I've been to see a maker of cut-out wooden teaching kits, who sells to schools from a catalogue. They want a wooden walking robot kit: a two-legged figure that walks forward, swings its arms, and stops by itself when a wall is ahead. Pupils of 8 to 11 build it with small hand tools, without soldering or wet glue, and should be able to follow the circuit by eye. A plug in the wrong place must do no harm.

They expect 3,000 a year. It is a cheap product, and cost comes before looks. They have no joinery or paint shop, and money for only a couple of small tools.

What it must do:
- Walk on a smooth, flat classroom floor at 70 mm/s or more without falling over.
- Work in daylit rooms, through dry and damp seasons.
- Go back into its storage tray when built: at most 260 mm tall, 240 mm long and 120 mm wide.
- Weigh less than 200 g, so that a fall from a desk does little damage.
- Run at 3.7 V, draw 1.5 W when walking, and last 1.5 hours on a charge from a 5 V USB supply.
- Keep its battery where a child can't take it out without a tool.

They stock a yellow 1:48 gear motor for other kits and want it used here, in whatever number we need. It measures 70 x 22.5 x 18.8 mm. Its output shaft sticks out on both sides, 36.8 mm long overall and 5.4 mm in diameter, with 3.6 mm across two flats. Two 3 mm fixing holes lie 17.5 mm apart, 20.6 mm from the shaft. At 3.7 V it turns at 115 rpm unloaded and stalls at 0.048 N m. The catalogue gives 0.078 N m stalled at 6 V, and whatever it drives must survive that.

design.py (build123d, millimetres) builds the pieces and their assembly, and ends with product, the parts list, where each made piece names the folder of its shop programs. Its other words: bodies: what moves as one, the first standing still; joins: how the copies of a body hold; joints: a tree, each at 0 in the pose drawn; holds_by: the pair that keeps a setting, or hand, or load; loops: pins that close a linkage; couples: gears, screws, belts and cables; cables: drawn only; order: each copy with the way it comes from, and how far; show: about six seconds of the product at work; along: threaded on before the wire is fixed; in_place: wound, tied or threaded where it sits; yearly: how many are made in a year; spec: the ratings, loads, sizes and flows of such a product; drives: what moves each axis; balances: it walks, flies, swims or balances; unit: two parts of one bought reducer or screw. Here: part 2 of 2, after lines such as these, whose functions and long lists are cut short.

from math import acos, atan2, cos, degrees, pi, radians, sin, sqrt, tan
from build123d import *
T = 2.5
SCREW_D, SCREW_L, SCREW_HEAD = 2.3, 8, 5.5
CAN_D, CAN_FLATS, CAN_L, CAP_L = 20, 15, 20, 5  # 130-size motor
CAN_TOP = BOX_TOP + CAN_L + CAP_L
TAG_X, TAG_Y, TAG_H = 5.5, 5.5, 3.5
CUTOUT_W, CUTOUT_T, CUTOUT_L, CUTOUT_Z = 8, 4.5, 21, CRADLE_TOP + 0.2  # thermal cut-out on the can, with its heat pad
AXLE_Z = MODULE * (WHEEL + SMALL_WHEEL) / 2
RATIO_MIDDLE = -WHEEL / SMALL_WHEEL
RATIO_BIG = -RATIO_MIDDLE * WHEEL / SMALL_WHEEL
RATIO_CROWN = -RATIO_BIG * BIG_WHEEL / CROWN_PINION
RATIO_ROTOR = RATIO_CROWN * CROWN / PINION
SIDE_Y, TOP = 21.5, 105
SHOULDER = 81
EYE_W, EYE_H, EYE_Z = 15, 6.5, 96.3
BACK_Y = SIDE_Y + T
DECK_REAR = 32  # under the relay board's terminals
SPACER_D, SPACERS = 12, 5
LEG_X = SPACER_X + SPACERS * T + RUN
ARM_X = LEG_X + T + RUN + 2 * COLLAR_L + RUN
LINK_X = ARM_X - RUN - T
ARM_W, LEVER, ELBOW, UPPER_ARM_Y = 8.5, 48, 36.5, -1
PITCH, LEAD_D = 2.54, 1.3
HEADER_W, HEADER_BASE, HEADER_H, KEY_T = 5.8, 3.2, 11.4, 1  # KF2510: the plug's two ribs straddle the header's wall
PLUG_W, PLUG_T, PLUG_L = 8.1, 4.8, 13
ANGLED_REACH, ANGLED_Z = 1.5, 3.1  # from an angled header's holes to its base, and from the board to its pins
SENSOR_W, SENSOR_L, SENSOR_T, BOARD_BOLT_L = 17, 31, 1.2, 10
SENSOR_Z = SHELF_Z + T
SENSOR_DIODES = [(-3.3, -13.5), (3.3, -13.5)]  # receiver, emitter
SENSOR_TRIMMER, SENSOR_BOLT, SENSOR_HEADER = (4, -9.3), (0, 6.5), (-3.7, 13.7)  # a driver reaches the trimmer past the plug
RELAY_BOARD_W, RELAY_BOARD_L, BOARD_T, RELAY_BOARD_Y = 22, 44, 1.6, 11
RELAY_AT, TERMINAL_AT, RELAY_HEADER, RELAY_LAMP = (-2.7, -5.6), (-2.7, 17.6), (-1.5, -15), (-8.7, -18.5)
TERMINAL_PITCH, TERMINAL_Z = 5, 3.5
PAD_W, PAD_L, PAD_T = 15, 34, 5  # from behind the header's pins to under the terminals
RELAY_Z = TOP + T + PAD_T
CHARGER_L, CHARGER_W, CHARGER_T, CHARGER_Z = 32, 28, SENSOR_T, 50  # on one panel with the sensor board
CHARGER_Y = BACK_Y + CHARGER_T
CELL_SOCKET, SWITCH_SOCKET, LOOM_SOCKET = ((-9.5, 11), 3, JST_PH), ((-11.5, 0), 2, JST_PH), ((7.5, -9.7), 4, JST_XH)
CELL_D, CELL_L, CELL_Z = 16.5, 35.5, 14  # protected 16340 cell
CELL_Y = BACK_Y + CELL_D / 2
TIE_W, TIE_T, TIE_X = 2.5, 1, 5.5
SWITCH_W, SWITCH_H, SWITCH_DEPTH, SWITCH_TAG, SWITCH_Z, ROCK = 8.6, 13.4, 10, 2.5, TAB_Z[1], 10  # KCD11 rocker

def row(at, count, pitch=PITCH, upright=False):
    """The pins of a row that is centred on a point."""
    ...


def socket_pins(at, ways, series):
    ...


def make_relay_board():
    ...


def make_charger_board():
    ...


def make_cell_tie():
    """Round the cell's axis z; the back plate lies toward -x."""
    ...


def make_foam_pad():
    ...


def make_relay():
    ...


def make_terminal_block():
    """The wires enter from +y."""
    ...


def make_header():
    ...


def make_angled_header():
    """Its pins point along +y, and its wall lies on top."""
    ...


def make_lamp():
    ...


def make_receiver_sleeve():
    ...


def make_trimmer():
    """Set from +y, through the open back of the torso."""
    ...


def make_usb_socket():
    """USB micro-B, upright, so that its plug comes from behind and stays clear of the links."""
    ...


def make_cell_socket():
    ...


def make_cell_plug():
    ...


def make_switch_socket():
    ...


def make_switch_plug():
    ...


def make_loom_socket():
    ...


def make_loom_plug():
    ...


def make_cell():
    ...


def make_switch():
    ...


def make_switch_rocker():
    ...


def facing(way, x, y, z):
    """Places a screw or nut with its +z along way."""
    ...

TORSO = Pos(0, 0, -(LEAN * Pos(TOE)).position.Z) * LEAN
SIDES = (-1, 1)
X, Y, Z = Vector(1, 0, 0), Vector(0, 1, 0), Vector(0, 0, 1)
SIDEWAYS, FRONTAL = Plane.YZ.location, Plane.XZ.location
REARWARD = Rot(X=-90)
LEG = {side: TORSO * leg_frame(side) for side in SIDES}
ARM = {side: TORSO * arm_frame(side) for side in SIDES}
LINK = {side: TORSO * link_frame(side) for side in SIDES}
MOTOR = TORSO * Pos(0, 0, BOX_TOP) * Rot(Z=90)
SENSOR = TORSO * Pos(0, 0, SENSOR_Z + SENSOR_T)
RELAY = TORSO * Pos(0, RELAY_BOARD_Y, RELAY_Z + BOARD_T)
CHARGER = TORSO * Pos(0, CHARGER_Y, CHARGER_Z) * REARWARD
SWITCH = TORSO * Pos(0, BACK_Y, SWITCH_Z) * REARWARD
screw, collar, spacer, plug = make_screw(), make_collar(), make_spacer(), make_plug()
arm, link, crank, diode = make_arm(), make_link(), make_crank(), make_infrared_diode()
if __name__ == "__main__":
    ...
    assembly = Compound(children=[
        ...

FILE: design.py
        SENSOR * Pos(SENSOR_DIODES[0]) * diode,  # Infrared receiver-1
        SENSOR * Pos(SENSOR_DIODES[1]) * diode,  # Infrared emitter-1
        TORSO * facing(-Y, SENSOR_DIODES[0][0], -SIDE_Y, EYE_Z) * make_receiver_sleeve(),  # Receiver sleeve-1
        SENSOR * Pos(SENSOR_TRIMMER) * make_trimmer(),  # Trimmer-1
        SENSOR * Pos(SENSOR_HEADER) * make_angled_header(),  # Angled header-1
        SENSOR * Pos(SENSOR_HEADER) * Pos(0, ANGLED_REACH + HEADER_BASE, ANGLED_Z) * REARWARD * plug,  # Plug-1
        TORSO * Pos(0, DECK_REAR - PAD_L / 2, TOP + T) * make_foam_pad(),  # Foam pad-1
        RELAY * Pos(0, 0, -BOARD_T) * make_relay_board(),  # Relay board-1
        RELAY * Pos(RELAY_AT) * make_relay(),  # Relay-1
        RELAY * Pos(TERMINAL_AT) * make_terminal_block(),  # Terminal block-1
        RELAY * Pos(RELAY_LAMP) * make_lamp(),  # Lamp-1
        RELAY * Pos(RELAY_HEADER) * Rot(Z=180) * make_header(),  # Header-1
        RELAY * Pos(*RELAY_HEADER, HEADER_BASE) * Rot(Z=180) * plug,  # Plug-2
        CHARGER * Pos(0, 0, -CHARGER_T) * make_charger_board(),  # Charger board-1
        CHARGER * make_usb_socket(),  # USB socket-1
        CHARGER * Pos(CELL_SOCKET[0]) * make_cell_socket(),  # Cell socket-1
        CHARGER * Pos(CELL_SOCKET[0]) * make_cell_plug(),  # Cell plug-1
        CHARGER * Pos(SWITCH_SOCKET[0]) * make_switch_socket(),  # Switch socket-1
        CHARGER * Pos(SWITCH_SOCKET[0]) * make_switch_plug(),  # Switch plug-1
        CHARGER * Pos(LOOM_SOCKET[0]) * make_loom_socket(),  # Loom socket-1
        CHARGER * Pos(LOOM_SOCKET[0]) * make_loom_plug(),  # Loom plug-1
        TORSO * Pos(0, CELL_Y, CELL_Z) * SIDEWAYS * make_cell(),  # Cell-1
        *[TORSO * Pos(s * TIE_X, CELL_Y, CELL_Z) * SIDEWAYS * make_cell_tie() for s in SIDES],  # Cell tie
        SWITCH * make_switch(),  # Switch-1
        SWITCH * Rot(X=ROCK) * make_switch_rocker(),  # Switch rocker-1
    ])


def place(frame, x=0, y=0, z=0):
    return list((frame * Pos(x, y, z)).position)


def way(frame, x, y, z):
    return list((frame * Pos(x, y, z)).position - frame.position)


def copies(name, *numbers):
    return [f"{name}-{n}" for n in numbers]


def made(name, material, finish):
    return {"folder": name.lower().replace(" ", "_"), "material": material, "finish": finish}


def bought(name, material, finish, grams, **more):
    return {"bought": name, "material": material, "finish": finish, "grams": grams, **more}


def put(names, direction, travel):
    return {"put": names, "from": direction, "travel": travel}


def lead(colour, *points):
    """A wire on the torso, through these points."""
    path = [Vector(p) for p in points]
    ways = [(path[min(k + 1, len(path) - 1)] - path[max(k - 1, 0)]).normalized() for k in range(len(path))]
    return {"d": LEAD_D, "finish": f"{colour} plastic", "through": [["torso", place(TORSO, *p), way(TORSO, *w)] for p, w in zip(path, ways)]}


BOARDS = ["Chest", "Back plate", "Side plate", "Deck", "Sensor shelf", "Cell end", "Cell cover", "Leg", "Ankle brace", "Foot", "Sole rail", "Arm", "Link"]
GEAR_MOTOR = "TT gear motor with 1:48 gearbox, 3 to 6 V, 0.15 A"
ROCKER = "rocker switch KCD11, 3 A"
YELLOW, WHITE, BLACK, BLUE = "#e3cf2c plastic", "white plastic", "black plastic", "#3f78b8 plastic"
UP, BACK, FRONT, ACROSS = way(TORSO, 0, 0, 1), way(TORSO, 0, 1, 0), way(TORSO, 0, -1, 0), [1, 0, 0]
NAME = {-1: "right", 1: "left"}
N = {-1: 1, 1: 2}
RAILS = {s: copies("Sole rail", 2 * N[s] - 1, 2 * N[s]) for s in SIDES}
RAIL_SCREW = {s: copies("Screw", *range(7 + 4 * N[s], 11 + 4 * N[s])) for s in SIDES}
ANKLE_SCREW = {s: copies("Screw", 17 + 2 * N[s], 18 + 2 * N[s]) for s in SIDES}
ROD_COLLAR = {s: copies("Collar", *range(5 * N[s] - 4, 5 * N[s] + 1)) for s in SIDES}
PIN_COLLAR = {s: copies("Collar", 9 + 2 * N[s], 10 + 2 * N[s]) for s in SIDES}
LEVER_COLLAR = {s: copies("Collar", 13 + 2 * N[s], 14 + 2 * N[s]) for s in SIDES}
MOTOR_PARTS = ["Gearbox right shell-1", "Gearbox left shell-1", "Gearbox screw-1", "Gearbox screw-2", "Gear axle-1", "Crown gear-1", "Big gear-1",
               "Middle gear-1", "Output shaft-1", "Motor can-1", "Motor cap-1", "Motor rotor-1", "Motor strap-1"]
SENSOR_PARTS = ["Infrared receiver-1", "Infrared emitter-1", "Trimmer-1", "Angled header-1"]
RELAY_PARTS = ["Relay-1", "Terminal block-1", "Lamp-1", "Header-1"]
CHARGER_PARTS = ["USB socket-1", "Cell socket-1", "Switch socket-1", "Loom socket-1"]


def leg_steps(s):
    up, down, inward = way(LEG[s], 0, 0, 1), way(LEG[s], 0, 0, -1), [-s, 0, 0]
    return [
        {"group": f"{NAME[s]} shin", "steps": [{"put": [f"Leg-{N[s]}"]}, put([f"Ankle brace-{N[s]}"], inward, 10)]},
        {"group": f"{NAME[s]} leg", "steps": [
            {"put": [f"Foot-{N[s]}"]}, put(RAILS[s], down, 10), put(RAIL_SCREW[s], up, 15),
            put([f"@{NAME[s]} shin"], up, 10), put(ANKLE_SCREW[s], down, 15)]},
        {"group": f"{NAME[s]} arm", "steps": [
            {"put": [f"Lever pin-{N[s]}"]}, put(LEVER_COLLAR[s][:1], inward, 15), put([f"Link-{N[s]}"], [s, 0, 0], 20),
            put([f"Arm-{N[s]}"], [s, 0, 0], 20), put(LEVER_COLLAR[s][1:], [s, 0, 0], 15)]},
        {"group": f"{NAME[s]} crank", "steps": [{"put": [f"Crank-{N[s]}"]}, put([f"Crank pin-{N[s]}"], [s, 0, 0], 15)]}]


def side_steps(s):
    out = [s, 0, 0]
    return [
        put([f"@{NAME[s]} crank"], out, 15), put([f"Screw-{8 + N[s]}"], out, 15), put(ROD_COLLAR[s][:1], out, 40),
        *[put([f"Spacer-{SPACERS * (N[s] - 1) + k + 1}"], out, 40) for k in range(SPACERS)],
        put([f"@{NAME[s]} leg"], out, 70), put([ROD_COLLAR[s][1], PIN_COLLAR[s][0]], out, 30), put(ROD_COLLAR[s][2:3], out, 20),
        put([f"@{NAME[s]} arm"], out, 30), put([ROD_COLLAR[s][3], PIN_COLLAR[s][1]], out, 20), put(ROD_COLLAR[s][4:], out, 10)]


def plug_ends(at, ways, series):
    """Where the leads leave a plug on the charger board."""
    return [(x, CHARGER_Y + series["mated"], CHARGER_Z - y) for x, y in socket_pins(at, ways, series)]


# Ends of the leads, in the torso's axes
CELL_PLUS, CELL_MINUS, CELL_HEAT = plug_ends(*CELL_SOCKET)
FUSED, SWITCHED = plug_ends(*SWITCH_SOCKET)
TO_SENSOR_VCC, TO_SENSOR_GND, TO_RELAY_GND, TO_RELAY_VCC = plug_ends(*LOOM_SOCKET)
SWITCH_IN, SWITCH_OUT = [(0, BACK_Y - SWITCH_DEPTH - 4, SWITCH_Z + z) for z in (-SWITCH_TAG, SWITCH_TAG)]
MOTOR_MINUS, MOTOR_PLUS = [(TAG_X, y, CAN_TOP + TAG_H) for y in (-TAG_Y, TAG_Y)]
CUTOUT_IN, CUTOUT_OUT = [(x, -(CAN_D + CUTOUT_T) / 2, CUTOUT_Z + CUTOUT_L) for x in (-2, 2)]
SENSOR_OUT, SENSOR_GND, SENSOR_VCC = [(x, y + ANGLED_REACH + HEADER_BASE + PLUG_L, SENSOR_Z + SENSOR_T + ANGLED_Z) for x, y in row(SENSOR_HEADER, 3)]
RELAY_VCC, RELAY_GND, RELAY_IN = [(x, y + RELAY_BOARD_Y, RELAY_Z + BOARD_T + HEADER_BASE + PLUG_L) for x, y in row(RELAY_HEADER, 3)]
RELAY_NC, RELAY_RETURN, _ = [(x, y + RELAY_BOARD_Y + 1, RELAY_Z + BOARD_T + TERMINAL_Z) for x, y in row(TERMINAL_AT, 3, TERMINAL_PITCH)]
POLE_PLUS, POLE_MINUS, THERMISTOR = [(x + CELL_L / 2 - 5, CELL_Y, CELL_Z + CELL_D / 2) for x, _ in socket_pins((0, 0), *CELL_SOCKET[1:])]

# Supply: 5 V, 0.25 A from the USB socket charges the cell, whose own thermistor (white lead) stops it outside about 8 to 44 deg C.
# The cell gives 3.3 to 4.2 V through its plug, the charger board's 1.1 A fuse and the switch to the loom's plug:
#   sensor board, 20 mA (70 mA in pulses), by its plug; its output reaches the relay board's input by the yellow lead
#   relay coil, 2.6 to 3.4 V, 0.12 A, by the relay board's plug (3 A), its BC807 driver and 4.7 ohms
#   motor, 0.15 A free, 0.36 to 0.41 A walking, by the same plug, a 0.5 A polyfuse, the relay's closed contact (10 A), two terminals
#     and the thermal cut-out on its can (5 A); stalled it draws 0.85 to 0.95 A, which may open the polyfuse until the robot is
#     switched off; if it doesn't, the cut-out opens at 60 deg C
# The switch cuts all three; the relay cuts the motor. Cell, switch, loom and motor come with their leads on, and none is tied to another.
# Every plug is keyed, and the two KF2510 plugs have one order (signal, ground, supply), so either may go on either board.
CABLES = [
    # the cell's leads
    lead("red", POLE_PLUS, (8, 34, 26), (1, 38, 27), (-7, 41, 29.5), (-11, 42, 34), (-11.5, 38.5, 38.5), CELL_PLUS),
    lead("black", POLE_MINUS, (10, 35, 27), (3, 41, 28.5), (-6, 46, 31), (-12, 47.5, 35), (-12.5, 45, 39.5), (-10, 39, 40), CELL_MINUS),
    lead("white", THERMISTOR, (12, 35, 28.5), (6, 39, 30.5), (-1, 41.5, 32), (-6, 41.5, 35), (-7.5, 38, 38.5), CELL_HEAT),
    # the switch's leads, over the top of the back plate
    lead("red", FUSED, (-12.5, 38, 51), (-12.5, 41, 57), (-12.5, 37, 70), (-10.5, 32, 84), (-7.5, 26.5, 90), (-6.5, 19, 89.5), (-6.5, 13, 82), (-7, 10, 76),
         (-4.5, 9.5, 71.5), SWITCH_IN),
    lead("red", SWITCHED, (-10.5, 38, 51), (-10.5, 41, 57), (-10.5, 37, 70), (-8.5, 32, 84), (-5, 26.5, 90), (-3.5, 19, 89.5), (-1.5, 13, 84), (0, 10, 79.5), SWITCH_OUT),
    # the loom
    lead("red", TO_SENSOR_VCC, (4, 40, 61), (5.5, 43, 67), (7, 42, 78), (3.5, 43, 90), (0, 42, 96.5), (-1.2, 37, 98.8), SENSOR_VCC),
    lead("black", TO_SENSOR_GND, (6.5, 40, 61), (8, 43.5, 67), (9, 44, 78), (3.5, 46, 90), (-2, 43.5, 96.5), (-3.7, 37.5, 98.8), SENSOR_GND),
    lead("black", TO_RELAY_GND, (9, 40, 61), (10.5, 43, 67), (11, 43, 80), (8, 43, 97), (3, 42, 113), (-1, 33, 129), (-1.5, 27.5, 139),
         (-1.5, 22, 146.5), (-1.5, 13, 148.5), (-1.5, 4, 143.5), (-1.5, -2, 136), RELAY_GND),
    lead("red", TO_RELAY_VCC, (11.5, 40, 61), (12.5, 43, 67), (13, 40.5, 80), (7.5, 38, 95), (0, 37, 104), (-5, 38, 113), (-5, 37, 122), (-4, 34, 129.5),
         (-4, 27, 135.5), (-4, 16, 139), (-4, 5, 138.5), (-4, -2, 135.5), RELAY_VCC),
    lead("yellow", SENSOR_OUT, (-6, 36.5, 99.5), (-3.5, 40, 103), (3, 39.5, 108), (8.5, 36, 114), (9.5, 28, 121), (8.5, 16, 126), (7.5, 7, 133), (5, 2, 138), (2, -3, 136), RELAY_IN),
    # the motor's leads, whose stripped ends the builder clamps
    lead("blue", RELAY_NC, (-7.7, 34, 117.6), (-7.5, 38.5, 120), (-7, 42, 127), (-7, 47.5, 132), (-8, 48, 138), (-10, 43, 142), (-9.5, 37.5, 146),
         (-6.5, 38, 152), (-4.5, 45, 155.5), (-3, 54, 154), (-3, 54, 146), (-1, 45, 135.5), (6, 44, 120), (11.5, 40, 104), (10, 31, 94), (7.5, 21, 90), (7, 14, 80),
         (6.5, 8, 64), MOTOR_PLUS),
    lead("black", RELAY_RETURN, (-2.7, 35, 117.6), (-2, 41, 116), (0, 46, 109), (7, 48, 96), (13.5, 46, 80), (15, 41, 62), (13, 40, 46), (8, 46, 33), (-3, 47.5, 20), (-10, 47.5, 5),
         (-14, 42, -7), (-15, 36.5, -14), (-12, 31, -20.5), (-7, 21, -19), (-2, 16.5, -8), (0, 16, 14), (0, 14, 45), (0, 11, 57), (-1, 4, 63.5), (-2.2, -5, 67), (-2.2, -11, 65.5), CUTOUT_IN),
    lead("black", CUTOUT_OUT, (1.7, -13.3, 65), (3.8, -8.9, 69.5), (5.9, -4.5, 65), MOTOR_MINUS),
]

product = {
    "name": "Wooden walking robot kit",
    "yearly": 3000,
    "pieces": {
        **{name: made(name, "MDF", "beech") for name in BOARDS},  # beech-faced MDF
        "Spacer": made("Spacer", "MDF", "#2e211c"),  # only its charred rim lies open
        "Crank": made("Crank", "PP", "#e2601a plastic"),
        "Collar": made("Collar", "LDPE", "#7db6cc plastic"),
        "Shoulder rod": made("Shoulder rod", "spring steel 1.4310", "stainless steel"),  # a held hand would bend soft wire
        **{name: made(name, "cold-heading steel C10C", "nickel") for name in ("Crank pin", "Lever pin")},
        "Sensor board": made("Sensor board", "FR4", "blue"),
        "Relay board": made("Relay board", "FR4", "black"),
        "Charger board": made("Charger board", "FR4", "blue"),
        "Screw": bought("washer-head tapping screw 2.3x8, cross recess", "steel", "zinc steel", 0.35,
                        threads=[{"male": True, "d": SCREW_D, "pitch": -1, "from": [0, 0, 0], "to": [0, 0, -SCREW_L]}]),
        "Motor bolt": {"bought": "ISO7045 M3x30"},
        "Sensor bolt": {"bought": "ISO7045 M3x10"},
        "Charger bolt": {"bought": "ISO7045 M3x10"},
        "Nut": {"bought": "ISO10511 M3"},
        "Gearbox right shell": bought(GEAR_MOTOR, "ABS", YELLOW, 3.7),
        "Gearbox left shell": bought(GEAR_MOTOR, "ABS", YELLOW, 3.5),
        "Gearbox screw": bought(GEAR_MOTOR, "steel", "zinc steel", 0.25),
        "Gear axle": bought(GEAR_MOTOR, "steel", "steel", 0.4),
        "Crown gear": bought(GEAR_MOTOR, "acetal (POM)", WHITE, 0.4),
        "Big gear": bought(GEAR_MOTOR, "acetal (POM)", WHITE, 0.7),
        "Middle gear": bought(GEAR_MOTOR, "acetal (POM)", WHITE, 0.6),
        "Output shaft": bought(GEAR_MOTOR, "acetal (POM)", WHITE, 1.5),
        "Motor can": bought(GEAR_MOTOR, "steel", "zinc steel", 11.5),
        "Motor cap": bought(GEAR_MOTOR, "PA6", BLACK, 1.2),
        "Motor rotor": bought(GEAR_MOTOR, "steel", "steel", 6),
        "Motor strap": bought(GEAR_MOTOR, "PVC", "#c9cbb8 plastic", 0.6),
        "Thermal cutout": bought("bimetal thermal cut-out KSD9700, normally closed, opens at 60 deg C, 5 A, with self-adhesive heat pad", "PBT-GF30", BLACK, 1.5),
        "Infrared receiver": bought("infrared phototransistor 5 mm, SFH 300 FA", "epoxy", BLACK, 0.3),
        "Infrared emitter": bought("infrared LED 5 mm, 940 nm, 100 mA", "epoxy", "clear", 0.3),
        "Receiver sleeve": bought("black PVC sleeving, 4.9 bore, 0.5 wall, 20 long", "PVC", BLACK, 0.25),
        "Trimmer": bought("trimmer 3362W, 10k, side adjust", "PBT-GF30", BLUE, 0.5),
        "Angled header": bought("KF2510 polarised connector header, 3 ways, 2.54, right angle, 3 A", "PA6", BLACK, 0.4),
        "Header": bought("KF2510 polarised connector header, 3 ways, 2.54, 3 A", "PA6", BLACK, 0.3),
        "Plug": bought("KF2510 keyed connector, 3 ways, 2.54, with crimped terminals, 3 A", "PA6", BLACK, 0.5),
        "Relay": bought("relay SRD-03VDC-SL-C, coil 3 V 0.36 W, contacts 10 A", "PBT-GF30", BLUE, 9),
        "Terminal block": bought("screw terminal block KF301, 3 ways, 5.0", "PA6", "#3f7fd8 plastic", 2.5),
        "Lamp": bought("LED 3 mm, green, 5 mA", "epoxy", "#7fbf6a plastic", 0.15),
        "USB socket": bought("USB micro-B socket, upright, 5 V", "stainless steel 304", "stainless steel", 0.3),
        "Cell socket": bought("JST PH connector header B3B-PH-K, 2 A", "PA6", WHITE, 0.15),
        "Cell plug": bought("JST PH connector PHR-3 with crimped terminals, 2 A", "PA6", WHITE, 0.15),
        "Switch socket": bought("JST PH connector header B2B-PH-K, 2 A", "PA6", WHITE, 0.1),
        "Switch plug": bought("JST PH connector PHR-2 with crimped terminals, 2 A", "PA6", WHITE, 0.1),
        "Loom socket": bought("JST XH connector header B4B-XH-A, 3 A", "PA6", WHITE, 0.4),
        "Loom plug": bought("JST XH connector XHP-4 with crimped terminals, 3 A", "PA6", WHITE, 0.4),
        "Cell": bought("lithium-ion cell 16340, 3.7 V 700 mAh, protected, with 10k NTC thermistor and three leads", "steel", "#d9879f plastic", 19),
        "Cell tie": bought("cable tie 2.5x100", "PA6", WHITE, 0.25, flexible=True),
        "Foam pad": bought("double-sided foam mounting pad 15x34x5", "foam", "white foam", 0.3),
        "Switch": bought(ROCKER, "PA6", BLACK, 1.5),
        "Switch rocker": bought(ROCKER, "PA6", "red plastic", 0.3),
    },
    "bodies": {
        "torso": ["Chest-1"],
        "cranks": ["Output shaft-1", "Crank-1", "Crank-2", "Crank pin-1", "Crank pin-2", "Screw-9", "Screw-10", *PIN_COLLAR[-1], *PIN_COLLAR[1]],
        **{f"{NAME[s]} leg": [f"Leg-{N[s]}", f"Ankle brace-{N[s]}", f"Foot-{N[s]}", *RAILS[s], *RAIL_SCREW[s], *ANKLE_SCREW[s]] for s in SIDES},
        **{f"{NAME[s]} arm": [f"Arm-{N[s]}", f"Lever pin-{N[s]}", *LEVER_COLLAR[s]] for s in SIDES},
        **{f"{NAME[s]} link": [f"Link-{N[s]}"] for s in SIDES},
        "middle gear": ["Middle gear-1"], "big gear": ["Big gear-1"], "crown gear": ["Crown gear-1"], "rotor": ["Motor rotor-1"],
        "rocker": ["Switch rocker-1"],
    },
    "joins": [
        *[[f"Crank pin-{N[s]}", f"Crank-{N[s]}", "press"] for s in SIDES],
        *[[c, "Shoulder rod-1", "press"] for s in SIDES for c in ROD_COLLAR[s]],
        *[[c, f"Crank pin-{N[s]}", "press"] for s in SIDES for c in PIN_COLLAR[s]],
        *[[c, f"Lever pin-{N[s]}", "press"] for s in SIDES for c in LEVER_COLLAR[s]],
        *[[c, "Sensor board-1", "solder"] for c in SENSOR_PARTS],
        *[[c, "Relay board-1", "solder"] for c in RELAY_PARTS],
        *[[c, "Charger board-1", "solder"] for c in CHARGER_PARTS],
        # The plugs hold by their contact springs and come off by hand
        ["Plug-1", "Angled header-1", "press"], ["Plug-2", "Header-1", "press"],
        *[[f"{name} plug-1", f"{name} socket-1", "press"] for name in ("Cell", "Switch", "Loom")],
        # The pad is self-adhesive; a push on plug or terminal screws peels it with 0.13 MPa at most
        ["Foam pad-1", "Deck-1", "glue"], ["Foam pad-1", "Relay board-1", "glue"],
        # The ties are drawn tight and lock; the cell comes off only with cutters
        *[[tie, held, "tie"] for tie in copies("Cell tie", 1, 2) for held in ("Cell-1", "Back plate-1")],
        ["Switch-1", "Back plate-1", "snap"],
        ["Thermal cutout-1", "Motor can-1", "glue"],  # by its self-adhesive heat pad
        ["Receiver sleeve-1", "Infrared receiver-1", "press"],
    ],
    "joints": [
        {"name": "crank", "type": "hinge", "on": "torso", "moves": "cranks", "at": place(TORSO), "axis": ACROSS},
        *[{"name": f"{NAME[s]} hip", "type": "hinge", "on": "cranks", "moves": f"{NAME[s]} leg", "at": place(LEG[s], LEG_X + T / 2), "axis": ACROSS} for s in SIDES],
        *[{"name": f"{NAME[s]} link", "type": "hinge", "on": "cranks", "moves": f"{NAME[s]} link", "at": place(LINK[s], s * (LINK_X + T / 2)), "axis": ACROSS} for s in SIDES],
        *[{"name": f"{NAME[s]} shoulder", "type": "hinge", "on": "torso", "moves": f"{NAME[s]} arm", "at": place(ARM[s], s * (ARM_X + T / 2)), "axis": ACROSS} for s in SIDES],
        {"name": "middle gear", "type": "hinge", "on": "torso", "moves": "middle gear", "at": place(TORSO, 5, 0, AXLE_Z), "axis": ACROSS},
        {"name": "big gear", "type": "hinge", "on": "torso", "moves": "big gear", "at": place(TORSO, 2), "axis": ACROSS},
        {"name": "crown gear", "type": "hinge", "on": "torso", "moves": "crown gear", "at": place(TORSO, 0, 0, AXLE_Z), "axis": ACROSS},
        {"name": "rotor", "type": "hinge", "on": "torso", "moves": "rotor", "at": place(MOTOR), "axis": UP},
        {"name": "switch", "type": "hinge", "on": "torso", "moves": "rocker", "at": place(SWITCH), "axis": ACROSS, "range": [-2 * ROCK, 0],
         "holds_by": ["Switch rocker-1", "Switch-1"]},
    ],
    "loops": [
        *[{"between": [f"{NAME[s]} leg", "torso"], "type": "slot", "at": place(TORSO, s * (LEG_X + T / 2), 0, SHOULDER), "axis": ACROSS,
           "along": way(LEG[s], 0, 0, 1)} for s in SIDES],
        *[{"between": [f"{NAME[s]} link", f"{NAME[s]} arm"], "at": place(ARM[s], s * (LINK_X + T / 2), LEVER), "axis": ACROSS} for s in SIDES],
    ],
    "couples": [
        {"follows": "middle gear", "drive": "crank", "ratio": RATIO_MIDDLE, "between": ["Middle gear-1", "Output shaft-1"], "unit": True},
        {"follows": "big gear", "drive": "middle gear", "ratio": RATIO_BIG / RATIO_MIDDLE, "between": ["Big gear-1", "Middle gear-1"], "unit": True},
        {"follows": "crown gear", "drive": "big gear", "ratio": RATIO_CROWN / RATIO_BIG, "between": ["Crown gear-1", "Big gear-1"], "unit": True},
        {"follows": "rotor", "drive": "crown gear", "ratio": RATIO_ROTOR / RATIO_CROWN, "between": ["Motor rotor-1", "Crown gear-1"], "unit": True},
    ],
    # On one cell the motor runs free at 115 turns a minute and stalls at 0.048 N m (0.045 behind its polyfuse); half of that is its working torque.
    # A step asks 0.015 N m for the weight; with the legs waxed, 0.021 to 0.026 at its worst (dry, on a floor that grips, over 0.04).
    # It walks about 83 mm/s.
    "drives": [{"joint": "crank", "by": ["Motor can-1", "Motor rotor-1"], "rated": 0.024, "peak": 0.045, "speed": 690, "brake": False}],
    "cables": CABLES,
    "order": [
        {"group": "sensor", "steps": [{"put": ["Sensor board-1"]}, put(SENSOR_PARTS, UP, 10)]},
        {"group": "shelf", "steps": [{"put": ["Sensor shelf-1"]}, put(["@sensor"], UP, 10), put(["Sensor bolt-1"], UP, 15),
                                     put(["Nut-3"], way(TORSO, 0, 0, -1), 10)]},
        {"group": "relay", "steps": [{"put": ["Relay board-1"]}, put(RELAY_PARTS, UP, 10)]},
        {"group": "charger", "steps": [{"put": ["Charger board-1"]}, put(CHARGER_PARTS, BACK, 10)]},
        {"group": "back", "steps": [
            {"put": ["Back plate-1"]}, put(["@charger"], BACK, 10), put(copies("Charger bolt", 1, 2), BACK, 15), put(copies("Nut", 4, 5), FRONT, 10),
            # The switch's plug goes through the cut-out ahead of it, and comes back over the plate's top edge.
            put(["Switch-1", "Switch rocker-1"], BACK, 20), put(["Switch plug-1"], BACK, 10),
            put(["Cell-1"], BACK, 10), {"put": copies("Cell tie", 1, 2), "in_place": "tied"},
            put(copies("Cell end", 1, 2), BACK, 25), put(copies("Screw", 23, 24), FRONT, 15),
            put(["Cell cover-1"], BACK, 10), put(copies("Screw", 25, 26), BACK, 15)]},
        *leg_steps(-1), *leg_steps(1),
        {"group": "motor", "steps": [{"put": MOTOR_PARTS}, put(["Thermal cutout-1"], FRONT, 10)]},
        {"put": ["Side plate-1"]}, put(["@motor"], ACROSS, 25), put(["@shelf"], ACROSS, 10), put(["Side plate-2"], ACROSS, 15),
        put(copies("Motor bolt", 1, 2), [-1, 0, 0], 35), put(copies("Nut", 1, 2), ACROSS, 10),
        put(["Screw-7"], [-1, 0, 0], 15), put(["Screw-8"], ACROSS, 15),
        put(["Deck-1"], UP, 10), put(copies("Screw", 5, 6), UP, 15),
        put(["Chest-1"], FRONT, 15), put(copies("Screw", 1, 2), FRONT, 15), put(["Receiver sleeve-1"], FRONT, 25),
        put(["@back"], BACK, 25), put(copies("Screw", 3, 4), BACK, 15),
        put(["Foam pad-1"], UP, 10), put(["@relay"], UP, 15),
        put(["Plug-2"], UP, 10), put(["Plug-1"], BACK, 10), put(["Loom plug-1"], BACK, 10),
        # Before a leg goes on, the builder rubs candle wax into its slot and on both faces beside the slot and round the pin's hole.
        put(["Shoulder rod-1"], ACROSS, 70), *side_steps(-1), *side_steps(1),
        put(["Cell plug-1"], BACK, 10),
    ],
    "show": [{"light": True, "seconds": 0.4}, {"move": {"crank": 1800}, "seconds": 5.2, "steady": True},
             {"move": {"switch": -2 * ROCK}, "seconds": 0.4}],
    "balances": True,
    "spec": {"grams": 182, "volts": 3.7, "watts": 1.5, "run_hours": 1.5, "loads": [{"joint": "crank", "newton_metres": 0.078}]},
}
